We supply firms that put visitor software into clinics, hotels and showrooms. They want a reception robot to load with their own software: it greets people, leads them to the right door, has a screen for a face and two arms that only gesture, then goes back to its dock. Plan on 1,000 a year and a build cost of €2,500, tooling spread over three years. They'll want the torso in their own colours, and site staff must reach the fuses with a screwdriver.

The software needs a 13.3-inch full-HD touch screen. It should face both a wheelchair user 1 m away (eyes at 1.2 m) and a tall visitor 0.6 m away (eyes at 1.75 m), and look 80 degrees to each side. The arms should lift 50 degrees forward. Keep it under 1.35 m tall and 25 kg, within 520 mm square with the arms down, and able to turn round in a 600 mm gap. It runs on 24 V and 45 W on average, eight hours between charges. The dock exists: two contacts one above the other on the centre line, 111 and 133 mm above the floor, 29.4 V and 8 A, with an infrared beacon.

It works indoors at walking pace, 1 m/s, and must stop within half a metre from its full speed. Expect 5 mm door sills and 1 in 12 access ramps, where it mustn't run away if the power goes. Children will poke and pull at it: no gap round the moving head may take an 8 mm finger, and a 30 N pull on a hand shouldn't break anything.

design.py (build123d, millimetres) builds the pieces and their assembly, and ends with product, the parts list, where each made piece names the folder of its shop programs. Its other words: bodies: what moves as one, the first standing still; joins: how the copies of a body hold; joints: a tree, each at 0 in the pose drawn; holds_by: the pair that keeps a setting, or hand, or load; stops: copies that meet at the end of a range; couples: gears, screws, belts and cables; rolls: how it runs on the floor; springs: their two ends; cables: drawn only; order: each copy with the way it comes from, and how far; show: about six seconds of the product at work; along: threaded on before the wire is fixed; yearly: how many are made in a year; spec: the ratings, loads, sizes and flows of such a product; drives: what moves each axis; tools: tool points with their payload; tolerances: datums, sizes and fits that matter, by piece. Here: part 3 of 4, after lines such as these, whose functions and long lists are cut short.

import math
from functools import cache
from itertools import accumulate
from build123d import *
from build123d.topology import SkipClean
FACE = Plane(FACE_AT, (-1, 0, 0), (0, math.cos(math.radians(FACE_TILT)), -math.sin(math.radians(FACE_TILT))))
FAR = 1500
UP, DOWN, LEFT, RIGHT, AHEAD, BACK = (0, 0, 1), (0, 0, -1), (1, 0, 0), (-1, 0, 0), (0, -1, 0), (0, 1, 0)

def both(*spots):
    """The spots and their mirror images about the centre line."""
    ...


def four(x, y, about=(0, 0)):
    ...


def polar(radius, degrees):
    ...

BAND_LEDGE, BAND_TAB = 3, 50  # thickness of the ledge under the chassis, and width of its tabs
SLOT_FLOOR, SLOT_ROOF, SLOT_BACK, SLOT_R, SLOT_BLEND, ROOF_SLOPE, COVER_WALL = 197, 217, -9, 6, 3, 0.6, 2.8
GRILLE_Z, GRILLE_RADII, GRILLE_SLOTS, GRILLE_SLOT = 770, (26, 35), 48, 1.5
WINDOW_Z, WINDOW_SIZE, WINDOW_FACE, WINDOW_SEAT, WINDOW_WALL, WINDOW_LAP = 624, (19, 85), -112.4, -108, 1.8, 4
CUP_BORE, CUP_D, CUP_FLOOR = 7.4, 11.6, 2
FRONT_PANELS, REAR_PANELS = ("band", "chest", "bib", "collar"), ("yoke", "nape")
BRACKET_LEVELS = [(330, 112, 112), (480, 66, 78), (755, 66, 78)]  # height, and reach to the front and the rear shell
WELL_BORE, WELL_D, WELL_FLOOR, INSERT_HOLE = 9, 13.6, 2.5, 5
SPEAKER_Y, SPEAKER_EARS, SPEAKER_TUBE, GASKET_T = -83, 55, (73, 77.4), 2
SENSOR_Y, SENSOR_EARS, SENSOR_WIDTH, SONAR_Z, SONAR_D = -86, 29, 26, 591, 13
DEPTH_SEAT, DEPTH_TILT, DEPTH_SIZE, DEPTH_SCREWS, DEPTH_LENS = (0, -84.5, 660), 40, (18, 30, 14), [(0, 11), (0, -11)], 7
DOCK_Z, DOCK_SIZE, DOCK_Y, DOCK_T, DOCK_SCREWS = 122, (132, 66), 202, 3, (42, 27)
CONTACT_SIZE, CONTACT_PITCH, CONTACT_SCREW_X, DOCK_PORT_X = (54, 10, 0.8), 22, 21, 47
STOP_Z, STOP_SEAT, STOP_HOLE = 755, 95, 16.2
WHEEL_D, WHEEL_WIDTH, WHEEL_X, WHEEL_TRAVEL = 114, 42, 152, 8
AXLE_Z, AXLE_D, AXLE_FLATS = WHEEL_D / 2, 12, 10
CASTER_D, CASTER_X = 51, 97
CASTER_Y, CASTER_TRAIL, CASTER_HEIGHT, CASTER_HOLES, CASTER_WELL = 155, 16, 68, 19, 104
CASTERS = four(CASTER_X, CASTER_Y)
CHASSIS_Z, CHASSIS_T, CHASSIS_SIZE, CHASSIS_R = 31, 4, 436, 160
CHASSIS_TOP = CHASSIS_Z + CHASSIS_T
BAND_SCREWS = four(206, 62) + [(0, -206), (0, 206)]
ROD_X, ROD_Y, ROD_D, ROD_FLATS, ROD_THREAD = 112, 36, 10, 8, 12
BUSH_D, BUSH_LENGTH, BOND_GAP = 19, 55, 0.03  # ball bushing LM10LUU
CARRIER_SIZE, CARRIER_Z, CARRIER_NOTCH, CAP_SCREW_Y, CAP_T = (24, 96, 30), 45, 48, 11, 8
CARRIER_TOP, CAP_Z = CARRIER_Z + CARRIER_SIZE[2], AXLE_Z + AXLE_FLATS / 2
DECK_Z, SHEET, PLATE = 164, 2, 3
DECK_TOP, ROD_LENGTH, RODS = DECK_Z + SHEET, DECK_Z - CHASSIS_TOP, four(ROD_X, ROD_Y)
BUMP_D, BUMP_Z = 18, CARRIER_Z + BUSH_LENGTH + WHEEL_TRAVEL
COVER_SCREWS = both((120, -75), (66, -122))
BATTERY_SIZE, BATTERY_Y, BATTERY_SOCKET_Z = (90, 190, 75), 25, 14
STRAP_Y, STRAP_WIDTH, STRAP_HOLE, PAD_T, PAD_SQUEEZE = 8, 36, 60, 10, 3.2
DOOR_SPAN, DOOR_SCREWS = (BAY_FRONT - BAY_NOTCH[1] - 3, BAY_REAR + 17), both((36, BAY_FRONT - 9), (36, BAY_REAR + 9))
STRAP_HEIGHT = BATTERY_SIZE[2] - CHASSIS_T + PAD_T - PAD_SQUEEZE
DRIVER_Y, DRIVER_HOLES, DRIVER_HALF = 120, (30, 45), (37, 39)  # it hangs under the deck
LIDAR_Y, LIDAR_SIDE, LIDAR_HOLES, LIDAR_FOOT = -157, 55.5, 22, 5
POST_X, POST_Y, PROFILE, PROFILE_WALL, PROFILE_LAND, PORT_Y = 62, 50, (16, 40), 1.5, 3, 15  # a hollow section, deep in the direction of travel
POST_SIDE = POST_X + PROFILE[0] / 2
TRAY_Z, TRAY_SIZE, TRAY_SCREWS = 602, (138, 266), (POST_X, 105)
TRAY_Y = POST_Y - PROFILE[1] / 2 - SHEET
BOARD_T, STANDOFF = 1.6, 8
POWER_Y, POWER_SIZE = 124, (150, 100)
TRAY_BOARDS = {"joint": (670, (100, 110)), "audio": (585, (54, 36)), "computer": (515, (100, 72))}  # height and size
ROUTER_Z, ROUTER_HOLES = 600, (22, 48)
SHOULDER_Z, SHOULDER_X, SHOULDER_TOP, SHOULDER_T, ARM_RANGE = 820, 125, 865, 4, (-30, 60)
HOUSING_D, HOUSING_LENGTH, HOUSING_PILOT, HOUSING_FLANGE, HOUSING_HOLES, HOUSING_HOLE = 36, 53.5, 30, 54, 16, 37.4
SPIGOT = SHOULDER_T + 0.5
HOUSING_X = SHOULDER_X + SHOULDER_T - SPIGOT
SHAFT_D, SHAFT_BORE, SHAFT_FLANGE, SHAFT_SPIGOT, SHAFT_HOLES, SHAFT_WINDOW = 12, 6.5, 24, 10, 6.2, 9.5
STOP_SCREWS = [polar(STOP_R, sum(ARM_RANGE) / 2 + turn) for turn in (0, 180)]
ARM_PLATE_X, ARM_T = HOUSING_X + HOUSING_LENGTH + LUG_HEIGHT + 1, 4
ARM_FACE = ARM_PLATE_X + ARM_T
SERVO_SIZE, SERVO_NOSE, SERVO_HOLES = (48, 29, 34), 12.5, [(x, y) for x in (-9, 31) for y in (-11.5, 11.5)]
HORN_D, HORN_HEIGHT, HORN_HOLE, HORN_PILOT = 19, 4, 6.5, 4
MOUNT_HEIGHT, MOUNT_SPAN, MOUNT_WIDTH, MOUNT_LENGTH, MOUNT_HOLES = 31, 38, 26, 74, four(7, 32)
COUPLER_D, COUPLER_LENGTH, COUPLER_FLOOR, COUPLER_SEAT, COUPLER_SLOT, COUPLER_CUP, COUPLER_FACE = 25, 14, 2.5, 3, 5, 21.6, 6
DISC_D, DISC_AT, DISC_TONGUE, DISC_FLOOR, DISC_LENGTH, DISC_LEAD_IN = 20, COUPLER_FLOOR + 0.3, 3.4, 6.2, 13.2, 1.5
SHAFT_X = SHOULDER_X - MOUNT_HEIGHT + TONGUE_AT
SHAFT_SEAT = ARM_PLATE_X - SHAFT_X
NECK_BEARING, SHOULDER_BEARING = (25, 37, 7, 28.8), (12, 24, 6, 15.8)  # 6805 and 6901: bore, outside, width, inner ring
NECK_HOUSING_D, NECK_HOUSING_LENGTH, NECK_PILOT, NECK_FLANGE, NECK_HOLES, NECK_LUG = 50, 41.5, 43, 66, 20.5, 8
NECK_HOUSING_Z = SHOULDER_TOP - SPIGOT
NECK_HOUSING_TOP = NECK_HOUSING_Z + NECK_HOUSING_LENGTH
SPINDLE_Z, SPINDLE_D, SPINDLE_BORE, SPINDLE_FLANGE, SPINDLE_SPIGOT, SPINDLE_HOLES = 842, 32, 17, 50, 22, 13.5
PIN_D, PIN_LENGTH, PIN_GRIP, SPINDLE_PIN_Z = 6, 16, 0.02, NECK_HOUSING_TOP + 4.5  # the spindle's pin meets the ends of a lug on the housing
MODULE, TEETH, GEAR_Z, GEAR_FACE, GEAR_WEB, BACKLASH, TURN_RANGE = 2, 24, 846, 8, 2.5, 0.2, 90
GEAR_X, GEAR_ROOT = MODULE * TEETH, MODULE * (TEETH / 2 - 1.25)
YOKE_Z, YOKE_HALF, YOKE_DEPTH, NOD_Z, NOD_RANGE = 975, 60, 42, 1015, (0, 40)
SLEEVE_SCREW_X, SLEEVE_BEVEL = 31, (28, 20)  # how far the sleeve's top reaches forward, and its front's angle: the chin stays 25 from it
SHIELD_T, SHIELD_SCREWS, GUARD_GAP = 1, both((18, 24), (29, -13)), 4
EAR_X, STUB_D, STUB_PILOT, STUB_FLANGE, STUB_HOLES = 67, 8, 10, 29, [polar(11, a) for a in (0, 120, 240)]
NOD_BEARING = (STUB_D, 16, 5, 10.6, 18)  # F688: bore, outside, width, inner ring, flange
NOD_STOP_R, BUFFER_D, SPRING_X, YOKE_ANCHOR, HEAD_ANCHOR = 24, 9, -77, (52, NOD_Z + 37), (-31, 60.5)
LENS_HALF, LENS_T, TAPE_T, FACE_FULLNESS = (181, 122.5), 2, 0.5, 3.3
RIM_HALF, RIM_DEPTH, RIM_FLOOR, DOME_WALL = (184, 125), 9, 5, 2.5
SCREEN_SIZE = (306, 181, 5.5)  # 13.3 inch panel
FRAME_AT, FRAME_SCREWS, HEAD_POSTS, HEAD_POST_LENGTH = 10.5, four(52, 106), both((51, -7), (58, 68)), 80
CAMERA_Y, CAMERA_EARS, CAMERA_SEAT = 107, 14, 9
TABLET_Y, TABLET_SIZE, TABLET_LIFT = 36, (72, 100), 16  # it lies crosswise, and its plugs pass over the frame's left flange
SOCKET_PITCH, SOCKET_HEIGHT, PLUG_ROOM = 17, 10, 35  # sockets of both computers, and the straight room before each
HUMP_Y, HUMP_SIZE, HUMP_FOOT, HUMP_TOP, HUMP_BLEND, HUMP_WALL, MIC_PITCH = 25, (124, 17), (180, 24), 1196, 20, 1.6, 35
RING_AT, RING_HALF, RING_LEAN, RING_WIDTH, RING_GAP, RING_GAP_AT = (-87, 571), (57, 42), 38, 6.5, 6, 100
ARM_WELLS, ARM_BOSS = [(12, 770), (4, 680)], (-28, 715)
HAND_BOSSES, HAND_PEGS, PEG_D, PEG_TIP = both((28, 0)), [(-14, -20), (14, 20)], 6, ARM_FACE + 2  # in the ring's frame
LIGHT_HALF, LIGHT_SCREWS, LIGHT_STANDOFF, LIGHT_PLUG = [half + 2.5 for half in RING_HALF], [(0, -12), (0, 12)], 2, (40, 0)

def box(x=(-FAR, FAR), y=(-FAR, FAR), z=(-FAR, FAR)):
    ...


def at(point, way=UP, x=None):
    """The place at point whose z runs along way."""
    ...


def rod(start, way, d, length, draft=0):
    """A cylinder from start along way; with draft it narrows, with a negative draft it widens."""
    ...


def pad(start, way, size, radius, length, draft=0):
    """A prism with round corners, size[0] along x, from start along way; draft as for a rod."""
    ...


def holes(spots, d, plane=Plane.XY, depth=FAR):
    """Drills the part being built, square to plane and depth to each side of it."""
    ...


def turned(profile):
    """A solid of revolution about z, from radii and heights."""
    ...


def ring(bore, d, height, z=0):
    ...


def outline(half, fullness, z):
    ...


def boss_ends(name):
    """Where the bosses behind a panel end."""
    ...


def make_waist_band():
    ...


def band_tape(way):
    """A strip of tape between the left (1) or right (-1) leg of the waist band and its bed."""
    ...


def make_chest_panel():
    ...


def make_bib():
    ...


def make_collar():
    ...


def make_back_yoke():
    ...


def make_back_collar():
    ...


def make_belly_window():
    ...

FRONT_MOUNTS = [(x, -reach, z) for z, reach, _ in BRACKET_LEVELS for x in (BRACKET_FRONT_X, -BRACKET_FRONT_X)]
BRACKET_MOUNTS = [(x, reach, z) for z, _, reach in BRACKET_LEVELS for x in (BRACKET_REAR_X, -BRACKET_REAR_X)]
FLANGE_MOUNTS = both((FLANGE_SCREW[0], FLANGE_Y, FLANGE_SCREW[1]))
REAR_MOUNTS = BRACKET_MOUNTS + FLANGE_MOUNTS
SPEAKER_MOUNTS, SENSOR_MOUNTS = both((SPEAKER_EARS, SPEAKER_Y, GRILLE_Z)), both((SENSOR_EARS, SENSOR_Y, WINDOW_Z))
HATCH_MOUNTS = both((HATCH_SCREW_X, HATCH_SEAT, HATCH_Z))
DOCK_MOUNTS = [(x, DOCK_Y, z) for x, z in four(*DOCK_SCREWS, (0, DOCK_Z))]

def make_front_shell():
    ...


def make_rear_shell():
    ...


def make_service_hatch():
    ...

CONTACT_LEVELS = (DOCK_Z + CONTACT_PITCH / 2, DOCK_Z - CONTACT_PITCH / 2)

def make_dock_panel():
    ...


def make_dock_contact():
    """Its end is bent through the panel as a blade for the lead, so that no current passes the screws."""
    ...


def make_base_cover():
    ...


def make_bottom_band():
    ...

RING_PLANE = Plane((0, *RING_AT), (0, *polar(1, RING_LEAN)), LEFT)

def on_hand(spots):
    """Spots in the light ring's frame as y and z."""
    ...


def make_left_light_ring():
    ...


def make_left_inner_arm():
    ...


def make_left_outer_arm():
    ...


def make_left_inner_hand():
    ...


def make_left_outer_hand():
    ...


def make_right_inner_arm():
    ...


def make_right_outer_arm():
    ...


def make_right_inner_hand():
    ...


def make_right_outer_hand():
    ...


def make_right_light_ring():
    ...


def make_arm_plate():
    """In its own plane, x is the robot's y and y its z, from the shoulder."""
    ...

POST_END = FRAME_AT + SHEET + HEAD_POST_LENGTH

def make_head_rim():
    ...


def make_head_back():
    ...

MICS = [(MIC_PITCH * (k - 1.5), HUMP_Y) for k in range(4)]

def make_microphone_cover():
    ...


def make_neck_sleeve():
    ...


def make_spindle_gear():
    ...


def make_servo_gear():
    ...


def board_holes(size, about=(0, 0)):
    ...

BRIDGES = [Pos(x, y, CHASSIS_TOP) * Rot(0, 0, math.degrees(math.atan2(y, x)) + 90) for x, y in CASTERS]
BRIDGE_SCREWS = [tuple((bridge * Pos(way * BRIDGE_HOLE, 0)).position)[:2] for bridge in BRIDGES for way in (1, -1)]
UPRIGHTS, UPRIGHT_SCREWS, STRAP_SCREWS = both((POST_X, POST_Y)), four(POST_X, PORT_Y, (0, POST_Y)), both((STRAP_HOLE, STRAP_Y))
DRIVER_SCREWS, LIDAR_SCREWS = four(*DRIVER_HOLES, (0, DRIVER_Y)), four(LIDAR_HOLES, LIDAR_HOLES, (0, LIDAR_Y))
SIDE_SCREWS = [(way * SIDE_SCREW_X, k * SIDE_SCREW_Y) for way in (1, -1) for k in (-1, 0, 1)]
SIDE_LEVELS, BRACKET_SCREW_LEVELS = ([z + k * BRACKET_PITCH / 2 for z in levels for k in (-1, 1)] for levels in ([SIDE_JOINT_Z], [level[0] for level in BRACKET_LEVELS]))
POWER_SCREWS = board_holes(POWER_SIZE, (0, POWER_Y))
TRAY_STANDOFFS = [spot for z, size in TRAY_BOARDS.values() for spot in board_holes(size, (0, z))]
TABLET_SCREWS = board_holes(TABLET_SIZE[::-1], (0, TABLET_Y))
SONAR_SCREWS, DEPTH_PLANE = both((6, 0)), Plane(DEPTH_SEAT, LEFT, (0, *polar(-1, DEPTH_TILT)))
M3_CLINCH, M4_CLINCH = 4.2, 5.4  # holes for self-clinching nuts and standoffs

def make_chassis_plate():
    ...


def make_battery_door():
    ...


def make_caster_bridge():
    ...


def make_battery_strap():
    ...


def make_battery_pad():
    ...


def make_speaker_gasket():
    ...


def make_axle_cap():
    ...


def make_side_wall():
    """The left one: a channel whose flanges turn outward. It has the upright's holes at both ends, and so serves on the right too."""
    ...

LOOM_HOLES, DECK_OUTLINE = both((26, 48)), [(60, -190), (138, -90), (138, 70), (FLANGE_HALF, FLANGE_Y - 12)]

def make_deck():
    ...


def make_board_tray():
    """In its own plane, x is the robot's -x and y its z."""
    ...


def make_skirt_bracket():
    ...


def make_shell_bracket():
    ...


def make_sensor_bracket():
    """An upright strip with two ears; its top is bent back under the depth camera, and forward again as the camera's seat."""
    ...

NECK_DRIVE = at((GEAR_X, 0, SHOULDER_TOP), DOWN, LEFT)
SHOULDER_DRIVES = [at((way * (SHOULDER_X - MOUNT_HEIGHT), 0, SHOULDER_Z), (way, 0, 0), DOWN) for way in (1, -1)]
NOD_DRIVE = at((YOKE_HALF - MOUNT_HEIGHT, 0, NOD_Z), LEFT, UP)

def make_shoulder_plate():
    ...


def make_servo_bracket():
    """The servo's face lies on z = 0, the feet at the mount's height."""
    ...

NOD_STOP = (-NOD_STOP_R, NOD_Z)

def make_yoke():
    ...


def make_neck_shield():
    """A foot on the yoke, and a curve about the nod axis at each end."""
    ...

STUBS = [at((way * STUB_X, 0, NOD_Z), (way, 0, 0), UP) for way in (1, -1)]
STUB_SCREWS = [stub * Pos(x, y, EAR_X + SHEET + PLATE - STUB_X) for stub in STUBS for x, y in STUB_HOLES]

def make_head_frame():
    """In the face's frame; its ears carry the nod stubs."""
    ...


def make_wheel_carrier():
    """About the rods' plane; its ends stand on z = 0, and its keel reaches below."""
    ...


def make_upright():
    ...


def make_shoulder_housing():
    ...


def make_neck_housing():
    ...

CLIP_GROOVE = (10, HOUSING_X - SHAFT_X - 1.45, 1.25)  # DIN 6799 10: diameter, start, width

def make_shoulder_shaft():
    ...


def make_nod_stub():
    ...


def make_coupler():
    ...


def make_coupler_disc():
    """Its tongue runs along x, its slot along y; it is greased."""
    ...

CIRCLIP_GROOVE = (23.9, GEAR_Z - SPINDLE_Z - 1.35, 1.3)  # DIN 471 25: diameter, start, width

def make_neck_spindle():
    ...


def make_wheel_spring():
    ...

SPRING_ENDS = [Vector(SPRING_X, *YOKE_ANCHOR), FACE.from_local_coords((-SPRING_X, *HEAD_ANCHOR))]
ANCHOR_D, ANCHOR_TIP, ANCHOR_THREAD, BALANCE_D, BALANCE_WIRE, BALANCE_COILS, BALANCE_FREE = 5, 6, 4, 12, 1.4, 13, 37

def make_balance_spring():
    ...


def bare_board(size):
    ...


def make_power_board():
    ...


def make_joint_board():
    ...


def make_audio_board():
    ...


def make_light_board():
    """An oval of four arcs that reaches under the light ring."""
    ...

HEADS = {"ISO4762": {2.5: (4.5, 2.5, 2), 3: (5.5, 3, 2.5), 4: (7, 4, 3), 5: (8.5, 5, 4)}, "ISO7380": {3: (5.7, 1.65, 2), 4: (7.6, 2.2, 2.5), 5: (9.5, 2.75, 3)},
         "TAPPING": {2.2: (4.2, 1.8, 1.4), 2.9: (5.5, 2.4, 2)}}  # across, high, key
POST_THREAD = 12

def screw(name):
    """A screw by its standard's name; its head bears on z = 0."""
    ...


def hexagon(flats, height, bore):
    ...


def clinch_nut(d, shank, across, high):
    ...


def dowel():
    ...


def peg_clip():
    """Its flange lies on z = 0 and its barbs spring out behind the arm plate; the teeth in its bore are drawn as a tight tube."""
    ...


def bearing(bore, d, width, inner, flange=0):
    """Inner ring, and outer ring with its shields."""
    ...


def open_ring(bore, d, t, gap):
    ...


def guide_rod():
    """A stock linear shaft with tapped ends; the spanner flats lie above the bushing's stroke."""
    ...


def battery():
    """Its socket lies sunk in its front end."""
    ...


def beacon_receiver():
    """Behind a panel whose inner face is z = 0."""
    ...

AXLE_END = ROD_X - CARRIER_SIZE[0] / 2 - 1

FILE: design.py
def hub_motor():
    """Stator on its axle, rotor and tyre; z runs outward from the wheel's middle, x along the flats."""
    half, end, shoulder, r = WHEEL_WIDTH / 2, AXLE_END - WHEEL_X, ROD_X + CARRIER_SIZE[0] / 2 - WHEEL_X, WHEEL_D / 2
    stator = turned([(3, end), (AXLE_D / 2, end), (AXLE_D / 2, shoulder), (8.5, shoulder), (8.5, -11), (40, -11), (40, 11), (8.5, 11), (8.5, half - 5), (0, half - 5), (0, end + 10), (3, end + 10)])
    stator = stator.cut(*(box(y=sorted((way * AXLE_FLATS / 2, way * 9)), z=(end - 1, shoulder)) for way in (1, -1)))
    rotor = turned([(8.55, 2 - half), (16, 2 - half), (20, 4 - half), (42, 4 - half), (42, 2 - half), (46, 2 - half), (46, half - 2), (42, half - 2), (42, half - 4), (20, half - 4),
                    (16, half - 1), (0, half - 1), (0, half - 4.5), (8.55, half - 4.5), (8.55, 12), (40.5, 12), (40.5, -12), (8.55, -12)])
    with BuildPart() as tyre:
        add(ring(92, WHEEL_D, WHEEL_WIDTH, -half))
        fillet(tyre.edges().filter_by(GeomType.CIRCLE).group_by(SortBy.RADIUS)[-1], 5)
        add([ring(WHEEL_D - 3, 2 * r + 2, 2, z - 1) for z in (-9, 9)], mode=Mode.SUBTRACT)
    return stator, rotor, tyre.part


def caster():
    """Top plate with the swivel's race, the hooded fork, and the twin wheel; the floor is z = 0."""
    r, race = CASTER_D / 2, CASTER_HEIGHT - 9
    with BuildPart() as top:
        add(pad((0, 0, CASTER_HEIGHT), DOWN, (48, 48), 5, 3))
        add(ring(10.1, 36, 6, race))
        holes(four(CASTER_HOLES, CASTER_HOLES), 4.5)
    with BuildPart() as fork:
        add(rod((-23, CASTER_TRAIL, r), LEFT, CASTER_D + 6, 46) & box(z=(r - 7, FAR)))
        add([rod((0, 0, r + 10), UP, 26, race - 0.1 - r - 10), rod((0, 0, race - 1), UP, 10, 6.8)])
        add([rod((way * 2, CASTER_TRAIL, r), (way, 0, 0), CASTER_D + 2, 18) for way in (1, -1)], mode=Mode.SUBTRACT)
        add(rod((-3, CASTER_TRAIL, r), LEFT, 6.1, 6), mode=Mode.SUBTRACT)
    half = [(3, 2.2), (r - 2, 2.2), (r, 4), (r, 17), (r - 2, 19), (0, 19)]
    return top.part, fork.part, Pos(0, CASTER_TRAIL, r) * Rot(0, 90, 0) * turned([(x, -z) for x, z in half[::-1]] + half) + Part()


def servo():
    """Case and output horn; the case's face is z = 0."""
    length, width, height = SERVO_SIZE
    with BuildPart() as case:
        add(pad((length / 2 - SERVO_NOSE, 0, 0), DOWN, (length, width), 2, height))
        add([rod((x, y, 0), DOWN, 3, 6) for x, y in SERVO_HOLES] + [rod((0, 0, 0), DOWN, 6.1, 8)], mode=Mode.SUBTRACT)
        add([pad((18, way * 6, -height), UP, (4, 9), 0.5, 3) for way in (1, -1)], mode=Mode.SUBTRACT)
    with BuildPart() as horn:
        add(turned([(0, -7.9), (3, -7.9), (3, 0.2), (HORN_D / 2, 0.2), (HORN_D / 2, HORN_HEIGHT), (HORN_PILOT / 2, HORN_HEIGHT), (HORN_PILOT / 2, HORN_HEIGHT + 1.5), (0, HORN_HEIGHT + 1.5)]))
        holes([polar(HORN_HOLE, 90 * k) for k in range(4)], 2.5)
    return case.part, horn.part


def lidar():
    top = SLOT_FLOOR + 5 - DECK_TOP
    with BuildPart() as scanner:
        add(pad((0, 0, 0), UP, (LIDAR_SIDE, LIDAR_SIDE), 5, top))
        add([rod((x, y, LIDAR_FOOT), UP, 6.4, top) for x, y in four(LIDAR_HOLES, LIDAR_HOLES)], mode=Mode.SUBTRACT)
        add(turned([(0, top), (19, top), (19, top + 1.5), (24, top + 1.5), (23, 49), (21.5, 50.5), (0, 50.5)]))
        add([rod((x, -30, top + 8), BACK, 9, 9.5) for x in (-6, 6)], mode=Mode.SUBTRACT)
        holes(four(LIDAR_HOLES, LIDAR_HOLES), 3.4)
    return scanner.part


def motor_driver():
    with BuildPart() as driver:
        add(pad((0, 0, 0), UP, (2 * DRIVER_HALF[0], 2 * DRIVER_HOLES[1] + 10), 3, 3))
        add(pad((0, 0, 3), UP, [2 * half for half in DRIVER_HALF], 3, 26))
        add([box((x - 1.5, x + 1.5), z=(24, 30)) for x in range(-24, 25, 8)], mode=Mode.SUBTRACT)
        holes(four(*DRIVER_HOLES), 4.5)
    return driver.part


def computer(size, sockets):
    """A single-board computer with its heat sink and a row of sockets."""
    row = [SOCKET_PITCH * (k - (sockets - 1) / 2) for k in range(sockets)]
    with BuildPart() as unit:
        add(bare_board(size))
        add(box((-20, 20), (-20, 20), (BOARD_T, 14)))
        add([box((x - 1.5, x + 1.5), (-21, 21), (5, 15)) for x in range(-15, 16, 5)], mode=Mode.SUBTRACT)
        add([box((x - 7, x + 7), (-size[1] / 2, 14 - size[1] / 2), (BOARD_T, BOARD_T + SOCKET_HEIGHT)) for x in row])
    return unit.part


def block(size, radius, tapped=(), d=3):
    """A unit in a plain case that stands on z = 0, with tapped holes in that face."""
    with BuildPart() as unit:
        add(pad((0, 0, 0), UP, size[:2], radius, size[2]))
        if tapped:
            add([rod((x, y, 0), UP, d, 6) for x, y in tapped], mode=Mode.SUBTRACT)
    return unit.part


def speaker():
    """Its face is z = 0, its box behind."""
    with BuildPart() as unit:
        add(pad((0, 0, 0), UP, (86, 84), 10, 40))
        add(pad((0, 0, 0), UP, (2 * SPEAKER_EARS + 12, 14), 6, 2.5))
        add(turned([(0, 0), (32, 0), (30, 2), (11, 12), (8, 9), (0, 8)]), mode=Mode.SUBTRACT)
        holes(both((SPEAKER_EARS, 0)), 3.4)
    return unit.part


def sonar():
    return block((18, 18, 14), 3, SONAR_SCREWS) + rod((0, 0, 14), UP, SONAR_D, SENSOR_Y - WINDOW_FACE - 14)


def depth_camera():
    return block(DEPTH_SIZE, 3, DEPTH_SCREWS) - rod((0, DEPTH_LENS, DEPTH_SIZE[2]), DOWN, 8, 0.5)


def stop_button():
    """On a panel whose outer face is z = 0."""
    return turned([(0, -34), (7.5, -34), (7.5, -12), (8, -12), (8, 0), (11, 0), (11, 5), (7, 5), (7, 10), (14.5, 10), (14.5, 15), (11, 18.5), (0, 20)])


def charging_socket():
    return turned([(0, -15), (6, -15), (6, -9), (8, -9), (8, 0), (9.5, 0), (9.5, 2), (8, 2), (8, 6), (6.5, 6), (6.5, -3), (0, -3)])


def rocker_switch():
    """On a panel whose outer face is z = 0; a spring catch at each end takes hold behind it."""
    catch = [(8.7, 0), (9.5, 0), (9.5, -DOCK_T - 0.05), (10.1, -DOCK_T - 0.05), (9.3, -9), (8.7, -9)]
    with BuildPart() as switch:
        add([box((-7.8, 7.8), (-6.35, 6.35), (-11, 0)), box((-10.5, 10.5), (-7.5, 7.5), (0, 2)), box((-8, 8), (-5, 5), (2, 4)), box((-3.9, 3.9), (-2.4, 2.4), (-17, -11))])
        add([Solid.extrude(Face(Wire.make_polygon([(way * x, -5, z) for x, z in catch])), (0, 10, 0)) for way in (1, -1)])
    return switch.part


def face_lens():
    with BuildPart() as lens:
        extrude(Face(outline(LENS_HALF, FACE_FULLNESS, 0)), LENS_T, dir=UP)
        holes([(0, CAMERA_Y)], 7.4)
    return lens.part


def lens_tape():
    with BuildPart() as tape:
        extrude(Face(outline([h - 1 for h in LENS_HALF], FACE_FULLNESS, LENS_T)), TAPE_T, dir=UP)
        add(pad((0, 0, 0), UP, (SCREEN_SIZE[0] + 3, SCREEN_SIZE[1] + 3), 5, RIM_FLOOR), mode=Mode.SUBTRACT)
        holes([(0, CAMERA_Y)], 9)
    return tape.part


def camera():
    with BuildPart() as module:
        add(pad((0, 0, 0), UP, (2 * CAMERA_EARS + 7, 11), 2, BOARD_T))
        add(rod((0, 0, 0), DOWN, 7, CAMERA_SEAT - 0.2))
        holes(both((CAMERA_EARS, 0)), 2.4)
    return module.part


def grommet():
    """For a 26 mm hole in 2 mm sheet, which lies on z = 0."""
    return turned([(10.5, -1.5), (14, -1.5), (14, 0), (13, 0), (13, SHEET), (15, SHEET), (15, SHEET + 2), (10.5, SHEET + 2)])


def spring_post(length):
    r = ANCHOR_D / 2
    return turned([(0, -ANCHOR_THREAD), (1.5, -ANCHOR_THREAD), (1.5, 0), (r, 0), (r, length - 2), (r + 1.5, length - 2), (r + 1.5, length), (0, length)])


def spacer_post(d, flats, length):
    return hexagon(flats, length, d) + rod((0, 0, POST_THREAD), UP, d + 0.2, length - 2 * POST_THREAD)


@cache
def standard(name):
    """A small standard part by its catalogue name."""
    kind, size = name.split()[:2]
    if kind in HEADS:
        return screw(name)
    if kind == "CLINCH":
        return clinch_nut(3, M3_CLINCH, 6.3, 1.5) if size == "M3" else clinch_nut(4, M4_CLINCH, 7.9, 2)
    if kind == "STANDOFF":
        return ring(3, M3_CLINCH, float(size[3:]))
    return {"INSERT": lambda: ring(4, INSERT_HOLE, 6, -6), "ISO2338": dowel, "ISO4032": lambda: hexagon(5.5, 2.4, 3)}[kind]()


# ---------------------------------------------------------------- places
SIDES = (1, -1)  # left, right
HEAD = Location(FACE)
TRAY = at((0, TRAY_Y, 0), BACK, RIGHT)
BOARD_LIFT = SHEET + STANDOFF
POWER_BOARD = Pos(0, POWER_Y, DECK_Z + BOARD_LIFT)
ON_TRAY = {name: TRAY * Pos(0, z, BOARD_LIFT) for name, (z, _) in TRAY_BOARDS.items()}
WHEELS = [at((way * WHEEL_X, 0, AXLE_Z), (way, 0, 0), BACK) for way in SIDES]
CASTER_TOPS = [Pos(0, 0, -CHASSIS_TOP) * bridge for bridge in BRIDGES]
SPRUNG_RODS = [(way * ROD_X, y) for way in SIDES for y in (-ROD_Y, ROD_Y)]
SIDE_WALLS = [at((0, 0, 0), UP, (way, 0, 0)) for way in SIDES]
BRACKETS = [at((0, 0, z), (0, 0, way), (way, 0, 0)) for z, *_ in BRACKET_LEVELS for way in SIDES]
HOUSINGS = [at((way * HOUSING_X, 0, SHOULDER_Z), (way, 0, 0), UP) for way in SIDES]
SHAFTS = [at((way * SHAFT_X, 0, SHOULDER_Z), (way, 0, 0), (0, way, 0)) for way in SIDES]
ARM_PLATES = [at((x, 0, SHOULDER_Z), LEFT, BACK) for x in (ARM_PLATE_X, -ARM_FACE)]
HANDS = [at((way * ARM_PLATE_X, *RING_AT), (way, 0, 0), RING_PLANE.x_dir) for way in SIDES]
BRACKETED = [*SHOULDER_DRIVES, NOD_DRIVE]
COUPLERS = [drive * Pos(0, 0, HORN_HEIGHT) * Rot(0, 0, turn) for drive, turn in zip(BRACKETED, (0, 0, 90))]
SHOULDER_SEATS = [place * Pos(0, 0, z) for place in HOUSINGS for z in (0, HOUSING_LENGTH - SHOULDER_BEARING[2])]
NECK_SEATS = [Pos(0, 0, z) for z in (NECK_HOUSING_Z, NECK_HOUSING_TOP - NECK_BEARING[2])]
NOD_SEATS = [at((way * (YOKE_HALF + PLATE + 1.1 - NOD_BEARING[2]), 0, NOD_Z), (way, 0, 0)) for way in SIDES]
BUFFER, BUFFER_LENGTH = at((-YOKE_HALF - PLATE, *NOD_STOP), RIGHT), EAR_X + SHEET + 1 - YOKE_HALF - PLATE
POST_FEET = (YOKE_HALF + PLATE, EAR_X + SHEET)
SPRING_POSTS = [at((-x, end.Y, end.Z), RIGHT) for x, end in zip(POST_FEET, SPRING_ENDS)]
SPRING_WAY = (SPRING_ENDS[1] - SPRING_ENDS[0]).normalized()
SONAR, DEPTH_CAMERA = at((0, SENSOR_Y, SONAR_Z), AHEAD, LEFT), Location(DEPTH_PLANE)
DOCK = at((0, DOCK_Y + DOCK_T, DOCK_Z), BACK, RIGHT)
CONTACT_SCREWS = four(CONTACT_SCREW_X, CONTACT_PITCH / 2)
PANEL_NUT = (19, 3, 16)  # across the flats, high, thread
ROUTER_SIZE, MIC_SIZE = (76, 120, 24), (112, 8, 2.4)
MIC_STRIP = Pos(0, MICS[0][1], HUMP_TOP - HUMP_WALL - MIC_SIZE[2])


def on(places, spots, z=0, flip=False):
    """Places at spots on the level z of each of the places; flipped, they face its -z."""
    return [place * Pos(x, y, z) * Rot(180 * flip, 0, 0) for place in (places if isinstance(places, list) else [places]) for x, y in spots]


def facing(way, points, lift=0):
    return [at(Vector(p) + Vector(way) * lift, way) for p in points]


def in_arms(spots, x):
    """Places on the inner side of both arm plates."""
    return [at((way * x, y, z), (-way, 0, 0)) for way in SIDES for y, z in spots]


WORLD = Location()
PEG_CLIPS = on(in_arms(on_hand(HAND_PEGS), ARM_PLATE_X), [(0, 0)], flip=True)
FORMING, LONG_FORMING, STANDOFF_NAME = "TAPPING 2.9x9.5", "TAPPING 2.9x13", f"STANDOFF M3x{BOARD_LIFT}"
# Screws that clamp plastic have a nylon patch and are done up lightly; thread lock is the removable grade.
FITTINGS = {  # name: catalogue name and places; a screw's place faces the way that its head does
    "Caster nut": ("CLINCH M4", on(CASTER_TOPS, four(CASTER_HOLES, CASTER_HOLES), CASTER_HEIGHT + SHEET)),
    "Caster screw, thread lock": ("ISO7380 M4x8", on(CASTER_TOPS, four(CASTER_HOLES, CASTER_HOLES), CASTER_HEIGHT - 3, True)),
    "Bridge screw, thread lock": ("ISO7380 M4x6", on(WORLD, BRIDGE_SCREWS, CHASSIS_TOP + SHEET)),
    "Axle screw, thread lock": ("ISO4762 M5x20", on(WORLD, [(way * ROD_X, y) for way in SIDES for y in (-CAP_SCREW_Y, CAP_SCREW_Y)], CAP_Z + CAP_T)),
    "Chassis screw, thread lock": ("ISO7380 M5x12", on(WORLD, RODS, CHASSIS_Z, True)),
    "Deck screw, thread lock": ("ISO7380 M5x12", on(WORLD, RODS, DECK_TOP)),
    "Side wall nut": ("CLINCH M4", [place for spot in SIDE_SCREWS for place in on(WORLD, [spot], CHASSIS_TOP + SHEET) + on(WORLD, [spot], DECK_Z - SHEET, True)]),
    "Side wall screw, thread lock": ("ISO7380 M4x6", [at((way * (POST_SIDE + SHEET), POST_Y, z), (way, 0, 0)) for way in SIDES for z in SIDE_LEVELS]),
    "Wall foot screw, thread lock": ("ISO7380 M4x10", on(WORLD, SIDE_SCREWS, CHASSIS_Z, True)),
    "Wall top screw, thread lock": ("ISO7380 M4x8", on(WORLD, SIDE_SCREWS, DECK_TOP)),
    "Strap screw": ("ISO7380 M4x6", on(WORLD, STRAP_SCREWS, CHASSIS_TOP + SHEET)),
    "Door nut": ("CLINCH M4", on(WORLD, DOOR_SCREWS, CHASSIS_TOP)),
    "Door screw": ("ISO7380 M4x8", on(WORLD, DOOR_SCREWS, CHASSIS_Z - SHEET, True)),
    "Driver nut": ("CLINCH M4", on(WORLD, DRIVER_SCREWS, DECK_TOP)),
    "Driver screw, thread lock": ("ISO7380 M4x8", on(WORLD, DRIVER_SCREWS, DECK_Z - 3, True)),
    "Band screw": ("ISO7380 M4x8", on(WORLD, BAND_SCREWS, CHASSIS_Z - BAND_LEDGE, True)),
    "Deck nut": ("CLINCH M4", on(WORLD, COVER_SCREWS, DECK_Z, True) + facing(AHEAD, FLANGE_MOUNTS, SHEET)),
    "Lidar nut": ("CLINCH M3", on(WORLD, LIDAR_SCREWS, DECK_Z, True)),
    "Deck standoff": (STANDOFF_NAME, on(WORLD, POWER_SCREWS, DECK_Z)),
    "Lidar screw": ("ISO4762 M3x10", on(WORLD, LIDAR_SCREWS, DECK_TOP + LIDAR_FOOT)),
    "Power board screw": ("ISO7380 M3x6", on(POWER_BOARD, board_holes(POWER_SIZE), BOARD_T)),
    "Base cover screw": ("ISO7380 M4x8", on(WORLD, COVER_SCREWS, DECK_TOP + WELL_FLOOR)),
    "Upright foot screw, thread lock": ("ISO7380 M5x16", on(WORLD, UPRIGHT_SCREWS, CHASSIS_Z, True)),
    "Upright top screw, thread lock": ("ISO7380 M5x16", on(WORLD, UPRIGHT_SCREWS, SHOULDER_TOP)),
    "Bracket screw": ("ISO7380 M4x6", [at((way * (POST_SIDE + SHEET), POST_Y, z), (way, 0, 0)) for z in BRACKET_SCREW_LEVELS for way in SIDES]),
    "Tray screw": ("ISO7380 M4x6", on(TRAY, four(*TRAY_SCREWS, (0, TRAY_Z)), flip=True)),
    "Bracket nut": ("CLINCH M4", facing(AHEAD, BRACKET_MOUNTS, SHEET)),
    "Tray standoff": (STANDOFF_NAME, on(TRAY, TRAY_STANDOFFS)),
    "Router screw": ("ISO7380 M3x6", on(TRAY, four(*ROUTER_HOLES, (0, ROUTER_Z)), SHEET)),
    "Tray board screw": ("ISO7380 M3x6", on(TRAY, TRAY_STANDOFFS, BOARD_LIFT + BOARD_T)),
    "Servo screw, thread lock": ("ISO7380 M3x6", on(BRACKETED, SERVO_HOLES, SHEET)),
    "Coupler screw, thread lock": ("ISO4762 M2.5x6", on(COUPLERS, [(0, HORN_HOLE), (0, -HORN_HOLE)], COUPLER_SEAT)),
    "Servo bracket nut": ("CLINCH M3", on(BRACKETED, MOUNT_HOLES, MOUNT_HEIGHT - SHEET, True)),
    "Servo bracket screw, thread lock": ("ISO7380 M3x8", on(SHOULDER_DRIVES, MOUNT_HOLES, MOUNT_HEIGHT + SHOULDER_T) + on(NOD_DRIVE, MOUNT_HOLES, MOUNT_HEIGHT + PLATE)),
    "Shoulder housing screw, thread lock": ("ISO4762 M3x8", on(HOUSINGS, four(HOUSING_HOLES, HOUSING_HOLES), SPIGOT + PLATE)),
    "Arm stop screw, thread lock": ("ISO4762 M4x5", in_arms([(y, SHOULDER_Z + z) for y, z in STOP_SCREWS], ARM_PLATE_X)),
    "Arm plate screw, thread lock": ("ISO4762 M3x8", on(SHAFTS, four(SHAFT_HOLES, SHAFT_HOLES), SHAFT_SEAT + ARM_T)),
    "Light standoff": (f"STANDOFF M3x{ARM_T + LIGHT_STANDOFF}", on(HANDS, LIGHT_SCREWS)),
    "Light board screw": ("ISO7380 M3x6", on(HANDS, LIGHT_SCREWS, ARM_T + LIGHT_STANDOFF + BOARD_T)),
    "Outer arm screw": (LONG_FORMING, in_arms([ARM_BOSS, *on_hand(HAND_BOSSES)], ARM_PLATE_X)),
    "Inner arm screw": (LONG_FORMING, in_arms(ARM_WELLS, ARM_PLATE_X - CUP_FLOOR)),
    "Neck servo screw, thread lock": ("ISO7380 M3x8", on(NECK_DRIVE, SERVO_HOLES, SHOULDER_T)),
    "Gear screw, thread lock": ("ISO4762 M2.5x6", on(NECK_DRIVE, [polar(HORN_HOLE, 90 * k) for k in range(4)], HORN_HEIGHT + GEAR_WEB)),
    "Neck housing screw, thread lock": ("ISO4762 M3x8", on(WORLD, four(NECK_HOLES, NECK_HOLES), SHOULDER_TOP + PLATE)),
    "Spindle pin": ("ISO2338 6x16", facing(BACK, [(0, SPINDLE_BORE / 2 + 0.5, SPINDLE_PIN_Z)])),
    "Yoke screw, thread lock": ("ISO4762 M4x8", on(WORLD, four(SPINDLE_HOLES, SPINDLE_HOLES), YOKE_Z + PLATE)),
    "Sleeve screw": (FORMING, on(WORLD, both((SLEEVE_SCREW_X, 0)), YOKE_Z + PLATE)),
    "Shield screw": ("ISO7380 M3x6", on(WORLD, SHIELD_SCREWS, YOKE_Z + PLATE + SHIELD_T)),
    "Buffer nut": ("CLINCH M4", on(BUFFER, [(0, 0)], -PLATE, True)),
    "Buffer screw, thread lock": ("ISO4762 M4x12", on(BUFFER, [(0, 0)], BUFFER_LENGTH)),
    "Ear nut": ("CLINCH M3", on(STUB_SCREWS, [(0, 0)], -PLATE - SHEET, True) + on(SPRING_POSTS[1], [(0, 0)], -SHEET, True)),
    "Stub screw, thread lock": ("ISO7380 M3x8", STUB_SCREWS),
    "Head frame screw": (FORMING, on(HEAD, FRAME_SCREWS, FRAME_AT + SHEET)),
    "Camera screw": ("TAPPING 2.2x6.5", on(HEAD, both((CAMERA_EARS, CAMERA_Y)), CAMERA_SEAT + BOARD_T)),
    "Head standoff": (f"STANDOFF M3x{TABLET_LIFT}", on(HEAD, TABLET_SCREWS, FRAME_AT)),
    "Head computer screw": ("ISO7380 M3x6", on(HEAD, TABLET_SCREWS, FRAME_AT + TABLET_LIFT + BOARD_T)),
    "Head post screw": ("ISO7380 M4x8", on(HEAD, HEAD_POSTS, FRAME_AT, True)),
    "Head back screw": ("ISO7380 M4x8", on(HEAD, HEAD_POSTS, POST_END + WELL_FLOOR)),
    "Shell insert": ("INSERT M4x6", facing(BACK, FRONT_MOUNTS)),
    "Front shell screw": ("ISO7380 M4x8", facing(BACK, FRONT_MOUNTS, SHEET)),
    "Rear shell screw": ("ISO7380 M4x8", facing(BACK, REAR_MOUNTS, WELL_FLOOR)),
    "Front panel screw": (FORMING, facing(BACK, [p for name in FRONT_PANELS for p in boss_ends(name)], CUP_FLOOR)),
    "Rear panel screw": (FORMING, facing(AHEAD, [p for name in REAR_PANELS for p in boss_ends(name)], CUP_FLOOR)),
    "Speaker screw": (FORMING, facing(BACK, SPEAKER_MOUNTS, 2.5)),
    "Sensor bracket screw": (FORMING, facing(BACK, SENSOR_MOUNTS, SHEET)),
    "Sensor screw": ("ISO7380 M3x6", on(DEPTH_CAMERA, DEPTH_SCREWS, -SHEET, True) + on(SONAR, SONAR_SCREWS, -SHEET, True)),
    "Hatch screw": (FORMING, facing(BACK, HATCH_MOUNTS, CUP_FLOOR)),

    "Dock panel screw": (FORMING, facing(BACK, DOCK_MOUNTS, DOCK_T)),
    "Contact screw": ("ISO7380 M3x10", on(DOCK, CONTACT_SCREWS, CONTACT_SIZE[2])),
    "Contact nut": ("ISO4032 M3", on(DOCK, CONTACT_SCREWS, -DOCK_T, True)),
}


def fitted(name):
    bought, places = FITTINGS[name]
    return [place * standard(bought) for place in places]


if __name__ == "__main__":
    stator, rotor, tyre = hub_motor()
    caster_top, caster_fork, caster_wheel = caster()
    servo_case, servo_horn = servo()
    shoulder_rings, neck_rings, nod_rings = bearing(*SHOULDER_BEARING), bearing(*NECK_BEARING), bearing(*NOD_BEARING)
    bridge, carrier, cap, guide, side_wall, spring = make_caster_bridge(), make_wheel_carrier(), make_axle_cap(), guide_rod(), make_side_wall(), make_wheel_spring()
    upright, low_bracket, high_bracket, mount, coupler = make_upright(), make_skirt_bracket(), make_shell_bracket(), make_servo_bracket(), make_coupler()
    shoulder, shaft, arm_plate, lights, stub = make_shoulder_housing(), make_shoulder_shaft(), make_arm_plate(), make_light_board(), make_nod_stub()
    contact, disc, bush, spacer = make_dock_contact(), make_coupler_disc(), ring(ROD_D + 0.02, BUSH_D - BOND_GAP, BUSH_LENGTH), spacer_post(4, 7, HEAD_POST_LENGTH)
    bump, bump_tube = ring(ROD_D - 0.3, BUMP_D, CARRIER_Z - WHEEL_TRAVEL - CHASSIS_TOP), ring(ROD_D - 0.3, BUMP_D, DECK_Z - BUMP_Z)
    loom_ring, gripper, clip, panel_nut = grommet(), peg_clip(), open_ring(CLIP_GROOVE[0], 20, 1.2, 8.7), hexagon(*PANEL_NUT)
    assembly = Compound(children=[
        Pos(0, 0, CHASSIS_Z) * make_chassis_plate(),  # Chassis plate-1
        *[place * bridge for place in BRIDGES],  # Caster bridge
        *[place * caster_top for place in CASTER_TOPS],  # Caster plate
        *[Pos(x, y) * caster_fork for x, y in CASTERS],  # Caster fork
        *[Pos(x, y) * caster_wheel for x, y in CASTERS],  # Caster wheel
        *[Pos(x, y, CHASSIS_TOP) * guide for x, y in SPRUNG_RODS],  # Guide rod
        *[Pos(x, y, CHASSIS_TOP) * bump for x, y in SPRUNG_RODS],  # Bump washer
        *[Pos(x, y, BUMP_Z) * bump_tube for x, y in SPRUNG_RODS],  # Bump tube
        *[Pos(x, y, CARRIER_Z) * bush for x, y in SPRUNG_RODS],  # Guide bush
        *[Pos(x, y, CARRIER_TOP) * spring for x, y in SPRUNG_RODS],  # Wheel spring
        *[Pos(way * ROD_X, 0, CARRIER_Z) * carrier for way in SIDES],  # Wheel carrier
        *[Pos(way * ROD_X, 0, CAP_Z) * cap for way in SIDES],  # Axle cap
        *[place * stator for place in WHEELS],  # Hub motor stator
        *[place * rotor for place in WHEELS],  # Hub motor rotor
        *[place * tyre for place in WHEELS],  # Tyre
        Pos(0, 0, CHASSIS_Z - SHEET) * make_battery_door(),  # Battery door-1
        Pos(0, BATTERY_Y, CHASSIS_Z) * battery(),  # Battery-1
        Pos(0, STRAP_Y, CHASSIS_TOP + STRAP_HEIGHT - PAD_T) * make_battery_pad(),  # Battery pad-1
        Pos(0, STRAP_Y, CHASSIS_TOP) * make_battery_strap(),  # Battery strap-1
        at((0, DRIVER_Y, DECK_Z), DOWN, LEFT) * motor_driver(),  # Motor driver-1
        *[place * side_wall for place in SIDE_WALLS],  # Side wall
        Pos(0, 0, DECK_Z) * make_deck(),  # Deck-1
        *[Pos(x, y, DECK_Z) * loom_ring for x, y in LOOM_HOLES],  # Grommet
        Pos(0, LIDAR_Y, DECK_TOP) * lidar(),  # Lidar-1
        POWER_BOARD * make_power_board(),  # Power board-1
        *[Pos(x, y, CHASSIS_TOP) * upright for x, y in UPRIGHTS],  # Upright
        *[place * low_bracket for place in BRACKETS[:2]],  # Skirt bracket
        *[place * high_bracket for place in BRACKETS[2:]],  # Shell bracket
        TRAY * make_board_tray(),  # Board tray-1
        ON_TRAY["joint"] * make_joint_board(),  # Joint board-1
        ON_TRAY["computer"] * computer(TRAY_BOARDS["computer"][1], 5),  # Navigation computer-1
        ON_TRAY["audio"] * make_audio_board(),  # Audio board-1
        TRAY * Pos(0, ROUTER_Z) * Rot(0, 180, 0) * block(ROUTER_SIZE, 5, four(*ROUTER_HOLES)),  # Router-1
        WORLD * make_shoulder_plate(),  # Shoulder plate-1
        *[place * mount for place in BRACKETED],  # Servo bracket
        *[place * servo_case for place in [*BRACKETED, NECK_DRIVE]],  # Servo
        *[place * servo_horn for place in [*BRACKETED, NECK_DRIVE]],  # Servo horn
        *[place * coupler for place in COUPLERS],  # Coupler
        *[place * Pos(0, 0, DISC_AT) * disc for place in COUPLERS],  # Coupler disc
        *[place * shoulder for place in HOUSINGS],  # Shoulder housing
        *[place * shoulder_rings[0] for place in SHOULDER_SEATS],  # Shoulder bearing inner ring
        *[place * shoulder_rings[1] for place in SHOULDER_SEATS],  # Shoulder bearing outer ring
        *[place * shaft for place in SHAFTS],  # Shoulder shaft
        *[place * Pos(0, 0, CLIP_GROOVE[1] + 0.025) * Rot(0, 0, 90) * clip for place in SHAFTS],  # Shaft clip
        *[place * arm_plate for place in ARM_PLATES],  # Arm plate
        *[place * gripper for place in PEG_CLIPS],  # Peg clip
        *[place * Pos(0, 0, ARM_T + LIGHT_STANDOFF) * lights for place in HANDS],  # Light board
        WORLD * make_left_inner_arm(),  # Left inner arm-1
        WORLD * make_left_outer_arm(),  # Left outer arm-1
        WORLD * make_left_inner_hand(),  # Left inner hand-1
        WORLD * make_left_outer_hand(),  # Left outer hand-1
        WORLD * make_left_light_ring(),  # Left light ring-1
        WORLD * make_right_inner_arm(),  # Right inner arm-1
        WORLD * make_right_outer_arm(),  # Right outer arm-1
        WORLD * make_right_inner_hand(),  # Right inner hand-1
        WORLD * make_right_outer_hand(),  # Right outer hand-1
        WORLD * make_right_light_ring(),  # Right light ring-1
        Pos(0, 0, NECK_HOUSING_Z) * make_neck_housing(),  # Neck housing-1
        *[place * neck_rings[0] for place in NECK_SEATS],  # Neck bearing inner ring
        *[place * neck_rings[1] for place in NECK_SEATS],  # Neck bearing outer ring
        Pos(0, 0, SPINDLE_Z) * make_neck_spindle(),  # Neck spindle-1
        Pos(0, 0, GEAR_Z) * make_spindle_gear(),  # Spindle gear-1
        Pos(GEAR_X, 0, GEAR_Z) * make_servo_gear(),  # Servo gear-1
        Pos(0, 0, SPINDLE_Z + CIRCLIP_GROOVE[1] + 0.05) * open_ring(CIRCLIP_GROOVE[0], 29.5, 1.2, 3),  # Spindle circlip-1
        WORLD * make_neck_sleeve(),  # Neck sleeve-1
        WORLD * make_yoke(),  # Yoke-1
        WORLD * make_neck_shield(),  # Neck shield-1
        *[place * nod_rings[0] for place in NOD_SEATS],  # Nod bearing inner ring
        *[place * nod_rings[1] for place in NOD_SEATS],  # Nod bearing outer ring
        *[place * stub for place in STUBS],  # Nod stub
        BUFFER * ring(4, BUFFER_D, BUFFER_LENGTH),  # Nod buffer-1
        SPRING_POSTS[0] * spring_post(ANCHOR_TIP - SPRING_X - POST_FEET[0]),  # Yoke spring post-1
        SPRING_POSTS[1] * spring_post(ANCHOR_TIP - SPRING_X - POST_FEET[1]),  # Head spring post-1
        at(SPRING_ENDS[0] - SPRING_WAY * (ANCHOR_D / 2), SPRING_WAY) * make_balance_spring(),  # Balance spring-1
        HEAD * make_head_frame(),  # Head frame-1
        HEAD * make_head_rim(),  # Head rim-1
        HEAD * make_head_back(),  # Head back-1
        HEAD * face_lens(),  # Face lens-1
        HEAD * lens_tape(),  # Lens tape-1
        HEAD * Pos(0, 0, LENS_T) * block(SCREEN_SIZE, 2),  # Screen-1
        HEAD * Pos(0, CAMERA_Y, CAMERA_SEAT) * camera(),  # Face camera-1
        HEAD * Pos(0, TABLET_Y, FRAME_AT + TABLET_LIFT) * Rot(0, 0, -90) * computer(TABLET_SIZE, 3),  # Interaction computer-1
        *[place * spacer for place in on(HEAD, HEAD_POSTS, FRAME_AT + SHEET)],  # Head post
        WORLD * make_microphone_cover(),  # Microphone cover-1
        MIC_STRIP * block(MIC_SIZE, 1),  # Microphone strip-1
        WORLD * make_bottom_band(),  # Bottom band-1
        WORLD * make_base_cover(),  # Base cover-1
        WORLD * make_front_shell(),  # Front shell-1
        WORLD * make_waist_band(),  # Waist band-1
        WORLD * band_tape(1),  # Left band tape-1
        WORLD * band_tape(-1),  # Right band tape-1
        WORLD * make_chest_panel(),  # Chest panel-1
        WORLD * make_bib(),  # Bib-1
        WORLD * make_collar(),  # Collar-1
        WORLD * make_belly_window(),  # Belly window-1
        at((0, SPEAKER_Y, GRILLE_Z), AHEAD) * make_speaker_gasket(),  # Speaker gasket-1
        at((0, SPEAKER_Y, GRILLE_Z), BACK, LEFT) * speaker(),  # Speaker-1
        WORLD * make_sensor_bracket(),  # Sensor bracket-1
        DEPTH_CAMERA * depth_camera(),  # Depth camera-1
        SONAR * sonar(),  # Ultrasonic sensor-1
        WORLD * make_rear_shell(),  # Rear shell-1
        WORLD * make_back_yoke(),  # Back yoke-1
        WORLD * make_back_collar(),  # Back collar-1
        WORLD * make_service_hatch(),  # Service hatch-1
        WORLD * make_dock_panel(),  # Dock panel-1
        *[DOCK * Pos(0, z - DOCK_Z) * contact for z in CONTACT_LEVELS],  # Dock contact
        DOCK * Pos(0, 0, -DOCK_T) * beacon_receiver(),  # Beacon receiver-1
        DOCK * Pos(-DOCK_PORT_X, 0) * rocker_switch(),  # Power switch-1
        DOCK * Pos(DOCK_PORT_X, 0) * charging_socket(),  # Charging socket-1
        at((0, STOP_SEAT, STOP_Z), BACK) * stop_button(),  # Emergency stop button-1
        *[place * panel_nut for place in facing(AHEAD, [(-DOCK_PORT_X, DOCK_Y, DOCK_Z), (0, STOP_SEAT - 3, STOP_Z)])],  # Panel nut
        *[copy for copy in fitted("Caster nut")],  # Caster nut
        *[copy for copy in fitted("Caster screw, thread lock")],  # Caster screw, thread lock
        *[copy for copy in fitted("Bridge screw, thread lock")],  # Bridge screw, thread lock
        *[copy for copy in fitted("Axle screw, thread lock")],  # Axle screw, thread lock
        *[copy for copy in fitted("Chassis screw, thread lock")],  # Chassis screw, thread lock
        *[copy for copy in fitted("Deck screw, thread lock")],  # Deck screw, thread lock
        *[copy for copy in fitted("Strap screw")],  # Strap screw
        *[copy for copy in fitted("Door nut")],  # Door nut
        *[copy for copy in fitted("Door screw")],  # Door screw
        *[copy for copy in fitted("Driver nut")],  # Driver nut
        *[copy for copy in fitted("Driver screw, thread lock")],  # Driver screw, thread lock
        *[copy for copy in fitted("Band screw")],  # Band screw
        *[copy for copy in fitted("Deck nut")],  # Deck nut
        *[copy for copy in fitted("Lidar nut")],  # Lidar nut
        *[copy for copy in fitted("Deck standoff")],  # Deck standoff
        *[copy for copy in fitted("Lidar screw")],  # Lidar screw
        *[copy for copy in fitted("Power board screw")],  # Power board screw
        *[copy for copy in fitted("Base cover screw")],  # Base cover screw
        *[copy for copy in fitted("Upright foot screw, thread lock")],  # Upright foot screw, thread lock
        *[copy for copy in fitted("Upright top screw, thread lock")],  # Upright top screw, thread lock
        *[copy for copy in fitted("Side wall nut")],  # Side wall nut
        *[copy for copy in fitted("Side wall screw, thread lock")],  # Side wall screw, thread lock
        *[copy for copy in fitted("Wall foot screw, thread lock")],  # Wall foot screw, thread lock
        *[copy for copy in fitted("Wall top screw, thread lock")],  # Wall top screw, thread lock
        *[copy for copy in fitted("Bracket screw")],  # Bracket screw
        *[copy for copy in fitted("Tray screw")],  # Tray screw
        *[copy for copy in fitted("Bracket nut")],  # Bracket nut
        *[copy for copy in fitted("Tray standoff")],  # Tray standoff
        *[copy for copy in fitted("Router screw")],  # Router screw
        *[copy for copy in fitted("Tray board screw")],  # Tray board screw
        *[copy for copy in fitted("Servo screw, thread lock")],  # Servo screw, thread lock
        *[copy for copy in fitted("Coupler screw, thread lock")],  # Coupler screw, thread lock
        *[copy for copy in fitted("Servo bracket nut")],  # Servo bracket nut
        *[copy for copy in fitted("Servo bracket screw, thread lock")],  # Servo bracket screw, thread lock
        *[copy for copy in fitted("Shoulder housing screw, thread lock")],  # Shoulder housing screw, thread lock
        *[copy for copy in fitted("Arm stop screw, thread lock")],  # Arm stop screw, thread lock
        *[copy for copy in fitted("Arm plate screw, thread lock")],  # Arm plate screw, thread lock
        *[copy for copy in fitted("Light standoff")],  # Light standoff
        *[copy for copy in fitted("Light board screw")],  # Light board screw
        *[copy for copy in fitted("Outer arm screw")],  # Outer arm screw
        *[copy for copy in fitted("Inner arm screw")],  # Inner arm screw
        *[copy for copy in fitted("Neck servo screw, thread lock")],  # Neck servo screw, thread lock
        *[copy for copy in fitted("Gear screw, thread lock")],  # Gear screw, thread lock
        *[copy for copy in fitted("Neck housing screw, thread lock")],  # Neck housing screw, thread lock
        *[copy for copy in fitted("Spindle pin")],  # Spindle pin
        *[copy for copy in fitted("Yoke screw, thread lock")],  # Yoke screw, thread lock
        *[copy for copy in fitted("Sleeve screw")],  # Sleeve screw
        *[copy for copy in fitted("Shield screw")],  # Shield screw
        *[copy for copy in fitted("Buffer nut")],  # Buffer nut
        *[copy for copy in fitted("Buffer screw, thread lock")],  # Buffer screw, thread lock
        *[copy for copy in fitted("Ear nut")],  # Ear nut
        *[copy for copy in fitted("Stub screw, thread lock")],  # Stub screw, thread lock
        *[copy for copy in fitted("Head frame screw")],  # Head frame screw
        *[copy for copy in fitted("Camera screw")],  # Camera screw
        *[copy for copy in fitted("Head standoff")],  # Head standoff
        *[copy for copy in fitted("Head computer screw")],  # Head computer screw
        *[copy for copy in fitted("Head post screw")],  # Head post screw
        *[copy for copy in fitted("Head back screw")],  # Head back screw
        *[copy for copy in fitted("Shell insert")],  # Shell insert
        *[copy for copy in fitted("Front shell screw")],  # Front shell screw
        *[copy for copy in fitted("Rear shell screw")],  # Rear shell screw
        *[copy for copy in fitted("Front panel screw")],  # Front panel screw
        *[copy for copy in fitted("Rear panel screw")],  # Rear panel screw
        *[copy for copy in fitted("Speaker screw")],  # Speaker screw
        *[copy for copy in fitted("Sensor bracket screw")],  # Sensor bracket screw
        *[copy for copy in fitted("Sensor screw")],  # Sensor screw
        *[copy for copy in fitted("Hatch screw")],  # Hatch screw
        *[copy for copy in fitted("Dock panel screw")],  # Dock panel screw
        *[copy for copy in fitted("Contact screw")],  # Contact screw
        *[copy for copy in fitted("Contact nut")],  # Contact nut
    ])


# ---------------------------------------------------------------- the product
def copies(name, *numbers):
    """Names of copies; without numbers, all of a fitting."""
    return [f"{name}-{k}" for k in numbers or range(1, len(FITTINGS[name][1]) + 1)]


def share(name, k, shares=2):
    """The k-th of equal shares of a fitting's copies."""
    names = copies(name)
    return names[k * len(names) // shares:(k + 1) * len(names) // shares]


def xyz(vector):
    return [round(v, 3) + 0 for v in Vector(vector)]


def put(names, way=None, travel=30):
    step = {"put": [names] if isinstance(names, str) else names}
    return {**step, "from": xyz(way), "travel": travel} if way else step


def set_in(names, travel=20, back=False):
    """Steps that bring fittings along their axes, one step for each direction."""
    steps = {}
    for copy in copies(names) if isinstance(names, str) else names:
        name, k = copy.rsplit("-", 1)
        steps.setdefault(tuple(xyz(Plane(FITTINGS[name][1][int(k) - 1]).z_dir * (-1 if back else 1))), []).append(copy)
    return [put(step, way, travel) for way, step in steps.items()]


def group(name, way, travel, *steps):
    return [{"group": name, "steps": list(steps)}, put("@" + name, way, travel)]


def made(material, finish, *names):
    return {name: {"folder": name.lower().replace(" ", "_"), "material": material, "finish": finish} for name in names}


def bought(name, finish, material, grams, threads=(), **more):
    return {"bought": name, "finish": finish, "material": material, "grams": grams, **({"threads": list(threads)} if threads else {}), **more}


def thread(d, spots, start, end, male=False, pitch=None):
    return [{"male": male, "d": d, "pitch": pitch or {2.5: 0.45, 3: 0.5, 4: 0.7, 5: 0.8}[d], "from": xyz((*p, start)), "to": xyz((*p, end))} for p in spots]


def end_threads(d, length, depth):
    return thread(d, [(0, 0)], 0, depth) + thread(d, [(0, 0)], length, length - depth)


def close_flanks(width, across, z):
    """The two faces of a coupling's slot or tongue, held so close that any two slide together."""
    return [{"at": xyz(Vector(across) * (way * width / 2) + (0, 0, z)), "place": 0.012} for way in (1, -1)]


def hinge(name, base, moves, point, axis, **more):
    return {"name": name, "type": "hinge", "on": base, "moves": moves, "at": xyz(point), "axis": xyz(axis), **more}


HUB_MOTOR = "brushless hub motor 4.5 inch, 24 V 50 W, 2.4 N m rated, 7 N m peak, with Hall sensors and 1024-line encoder"
CASTER = "twin-wheel swivel caster 2 inch with top plate"
SERVO = "bus servo 12 V, steel gears 345:1, 4.9 N m stall, 12-bit absolute magnetic encoder"
NOD_BEARING_NAME = "flanged ball bearing F688ZZ, 8 x 16 x 5"
WHITE, BLACK, BARE, ZINC = "white plastic", "#141414 plastic", "aluminium", "zinc steel"
HANDED = ("left", "right")
FACE_BACK, FACE_OUT = FACE.z_dir, -FACE.z_dir


def servo_unit(k, way):
    """A servo with its bracket and coupler, built on the bench."""
    return [put([f"Servo-{k + 1}", f"Servo horn-{k + 1}"]),
            *group(f"servo bracket {k + 1}", way, 30, put(f"Servo bracket-{k + 1}"), *set_in(share("Servo bracket nut", k, 3), 30)), *set_in(share("Servo screw, thread lock", k, 3), 35),
            put(f"Coupler-{k + 1}", way, 35), *set_in(share("Coupler screw, thread lock", k, 3), 30), put(f"Coupler disc-{k + 1}", way, 35)]


def rings(joint, *numbers):
    return [f"{joint} bearing {ring} ring-{k}" for k in numbers for ring in ("inner", "outer")]


def caster_steps(k):
    """The screws go in from below, by way of the bridge's open sides; the fork is swivelled aside for each."""
    n, across = k + 1, Plane(BRIDGES[k]).y_dir
    screws = [{"put": [copy], "path": [[0, 0, -8.5], xyz(across * math.copysign(40, y))]} for copy, (_, y) in zip(share("Caster screw, thread lock", k, 4), four(1, 1))]
    return group(f"caster {n}", UP, 50, put(f"Caster bridge-{n}"), *set_in(share("Caster nut", k, 4)), put([f"Caster {part}-{n}" for part in ("plate", "fork", "wheel")], DOWN, 40), *screws)


def wheel_steps(k):
    side, n = HANDED[k], k + 1
    return group(f"{side} wheel unit", UP, 70, put(f"Wheel carrier-{n}"), put(copies("Guide bush", 2 * k + 1, 2 * k + 2), UP, 40),
                 put([f"Hub motor stator-{n}", f"Hub motor rotor-{n}", f"Tyre-{n}"], UP, 40), put(f"Axle cap-{n}", UP, 60), *set_in(share("Axle screw, thread lock", k), 65))


def upright_steps(k):
    n = k + 1
    return group(f"{HANDED[k]} upright", UP, 140, put(f"Side wall-{n}"), *set_in(share("Side wall nut", k), 10),
                 put(f"Upright-{n}", (-SIDES[k], 0, 0)), *set_in(share("Side wall screw, thread lock", k), 30))


def shoulder_steps(k):
    side, n, out, inward = HANDED[k], k + 1, (SIDES[k], 0, 0), (-SIDES[k], 0, 0)
    return [*group(f"{side} shoulder drive", DOWN, 70, *servo_unit(k, out)), *set_in(share("Servo bracket screw, thread lock", k, 3)),
            *group(f"{side} shoulder bearings", out, 20, put(f"Shoulder housing-{n}"), put(rings("Shoulder", 2 * k + 1), inward, 10),
                   put(rings("Shoulder", 2 * k + 2), out, 10)),
            *set_in(share("Shoulder housing screw, thread lock", k), 70)]


def arm_steps(k):
    side, n, out, inward = HANDED[k].title(), k + 1, (SIDES[k], 0, 0), (-SIDES[k], 0, 0)
    return [*group(f"{HANDED[k]} arm", out, 100,
                   put(f"Arm plate-{n}"), *set_in(share("Light standoff", k), 10, True), put(copies("Peg clip", 2 * k + 1, 2 * k + 2), inward, 10), *set_in(share("Arm stop screw, thread lock", k)),
                   put(f"Shoulder shaft-{n}", inward, 10), *set_in(share("Arm plate screw, thread lock", k)),
                   put(f"Light board-{n}", out), *set_in(share("Light board screw", k)), put(f"{side} outer arm-1", out, 40),
                   *group(f"{HANDED[k]} hand", out, 40, put(f"{side} outer hand-1"), put(f"{side} light ring-1", inward, 40)),
                   *set_in(share("Outer arm screw", k)), put(f"{side} inner hand-1", inward, 20), put(f"{side} inner arm-1", inward, 90), *set_in(share("Inner arm screw", k), 50)),
            put(f"Shaft clip-{n}", DOWN, 50)]
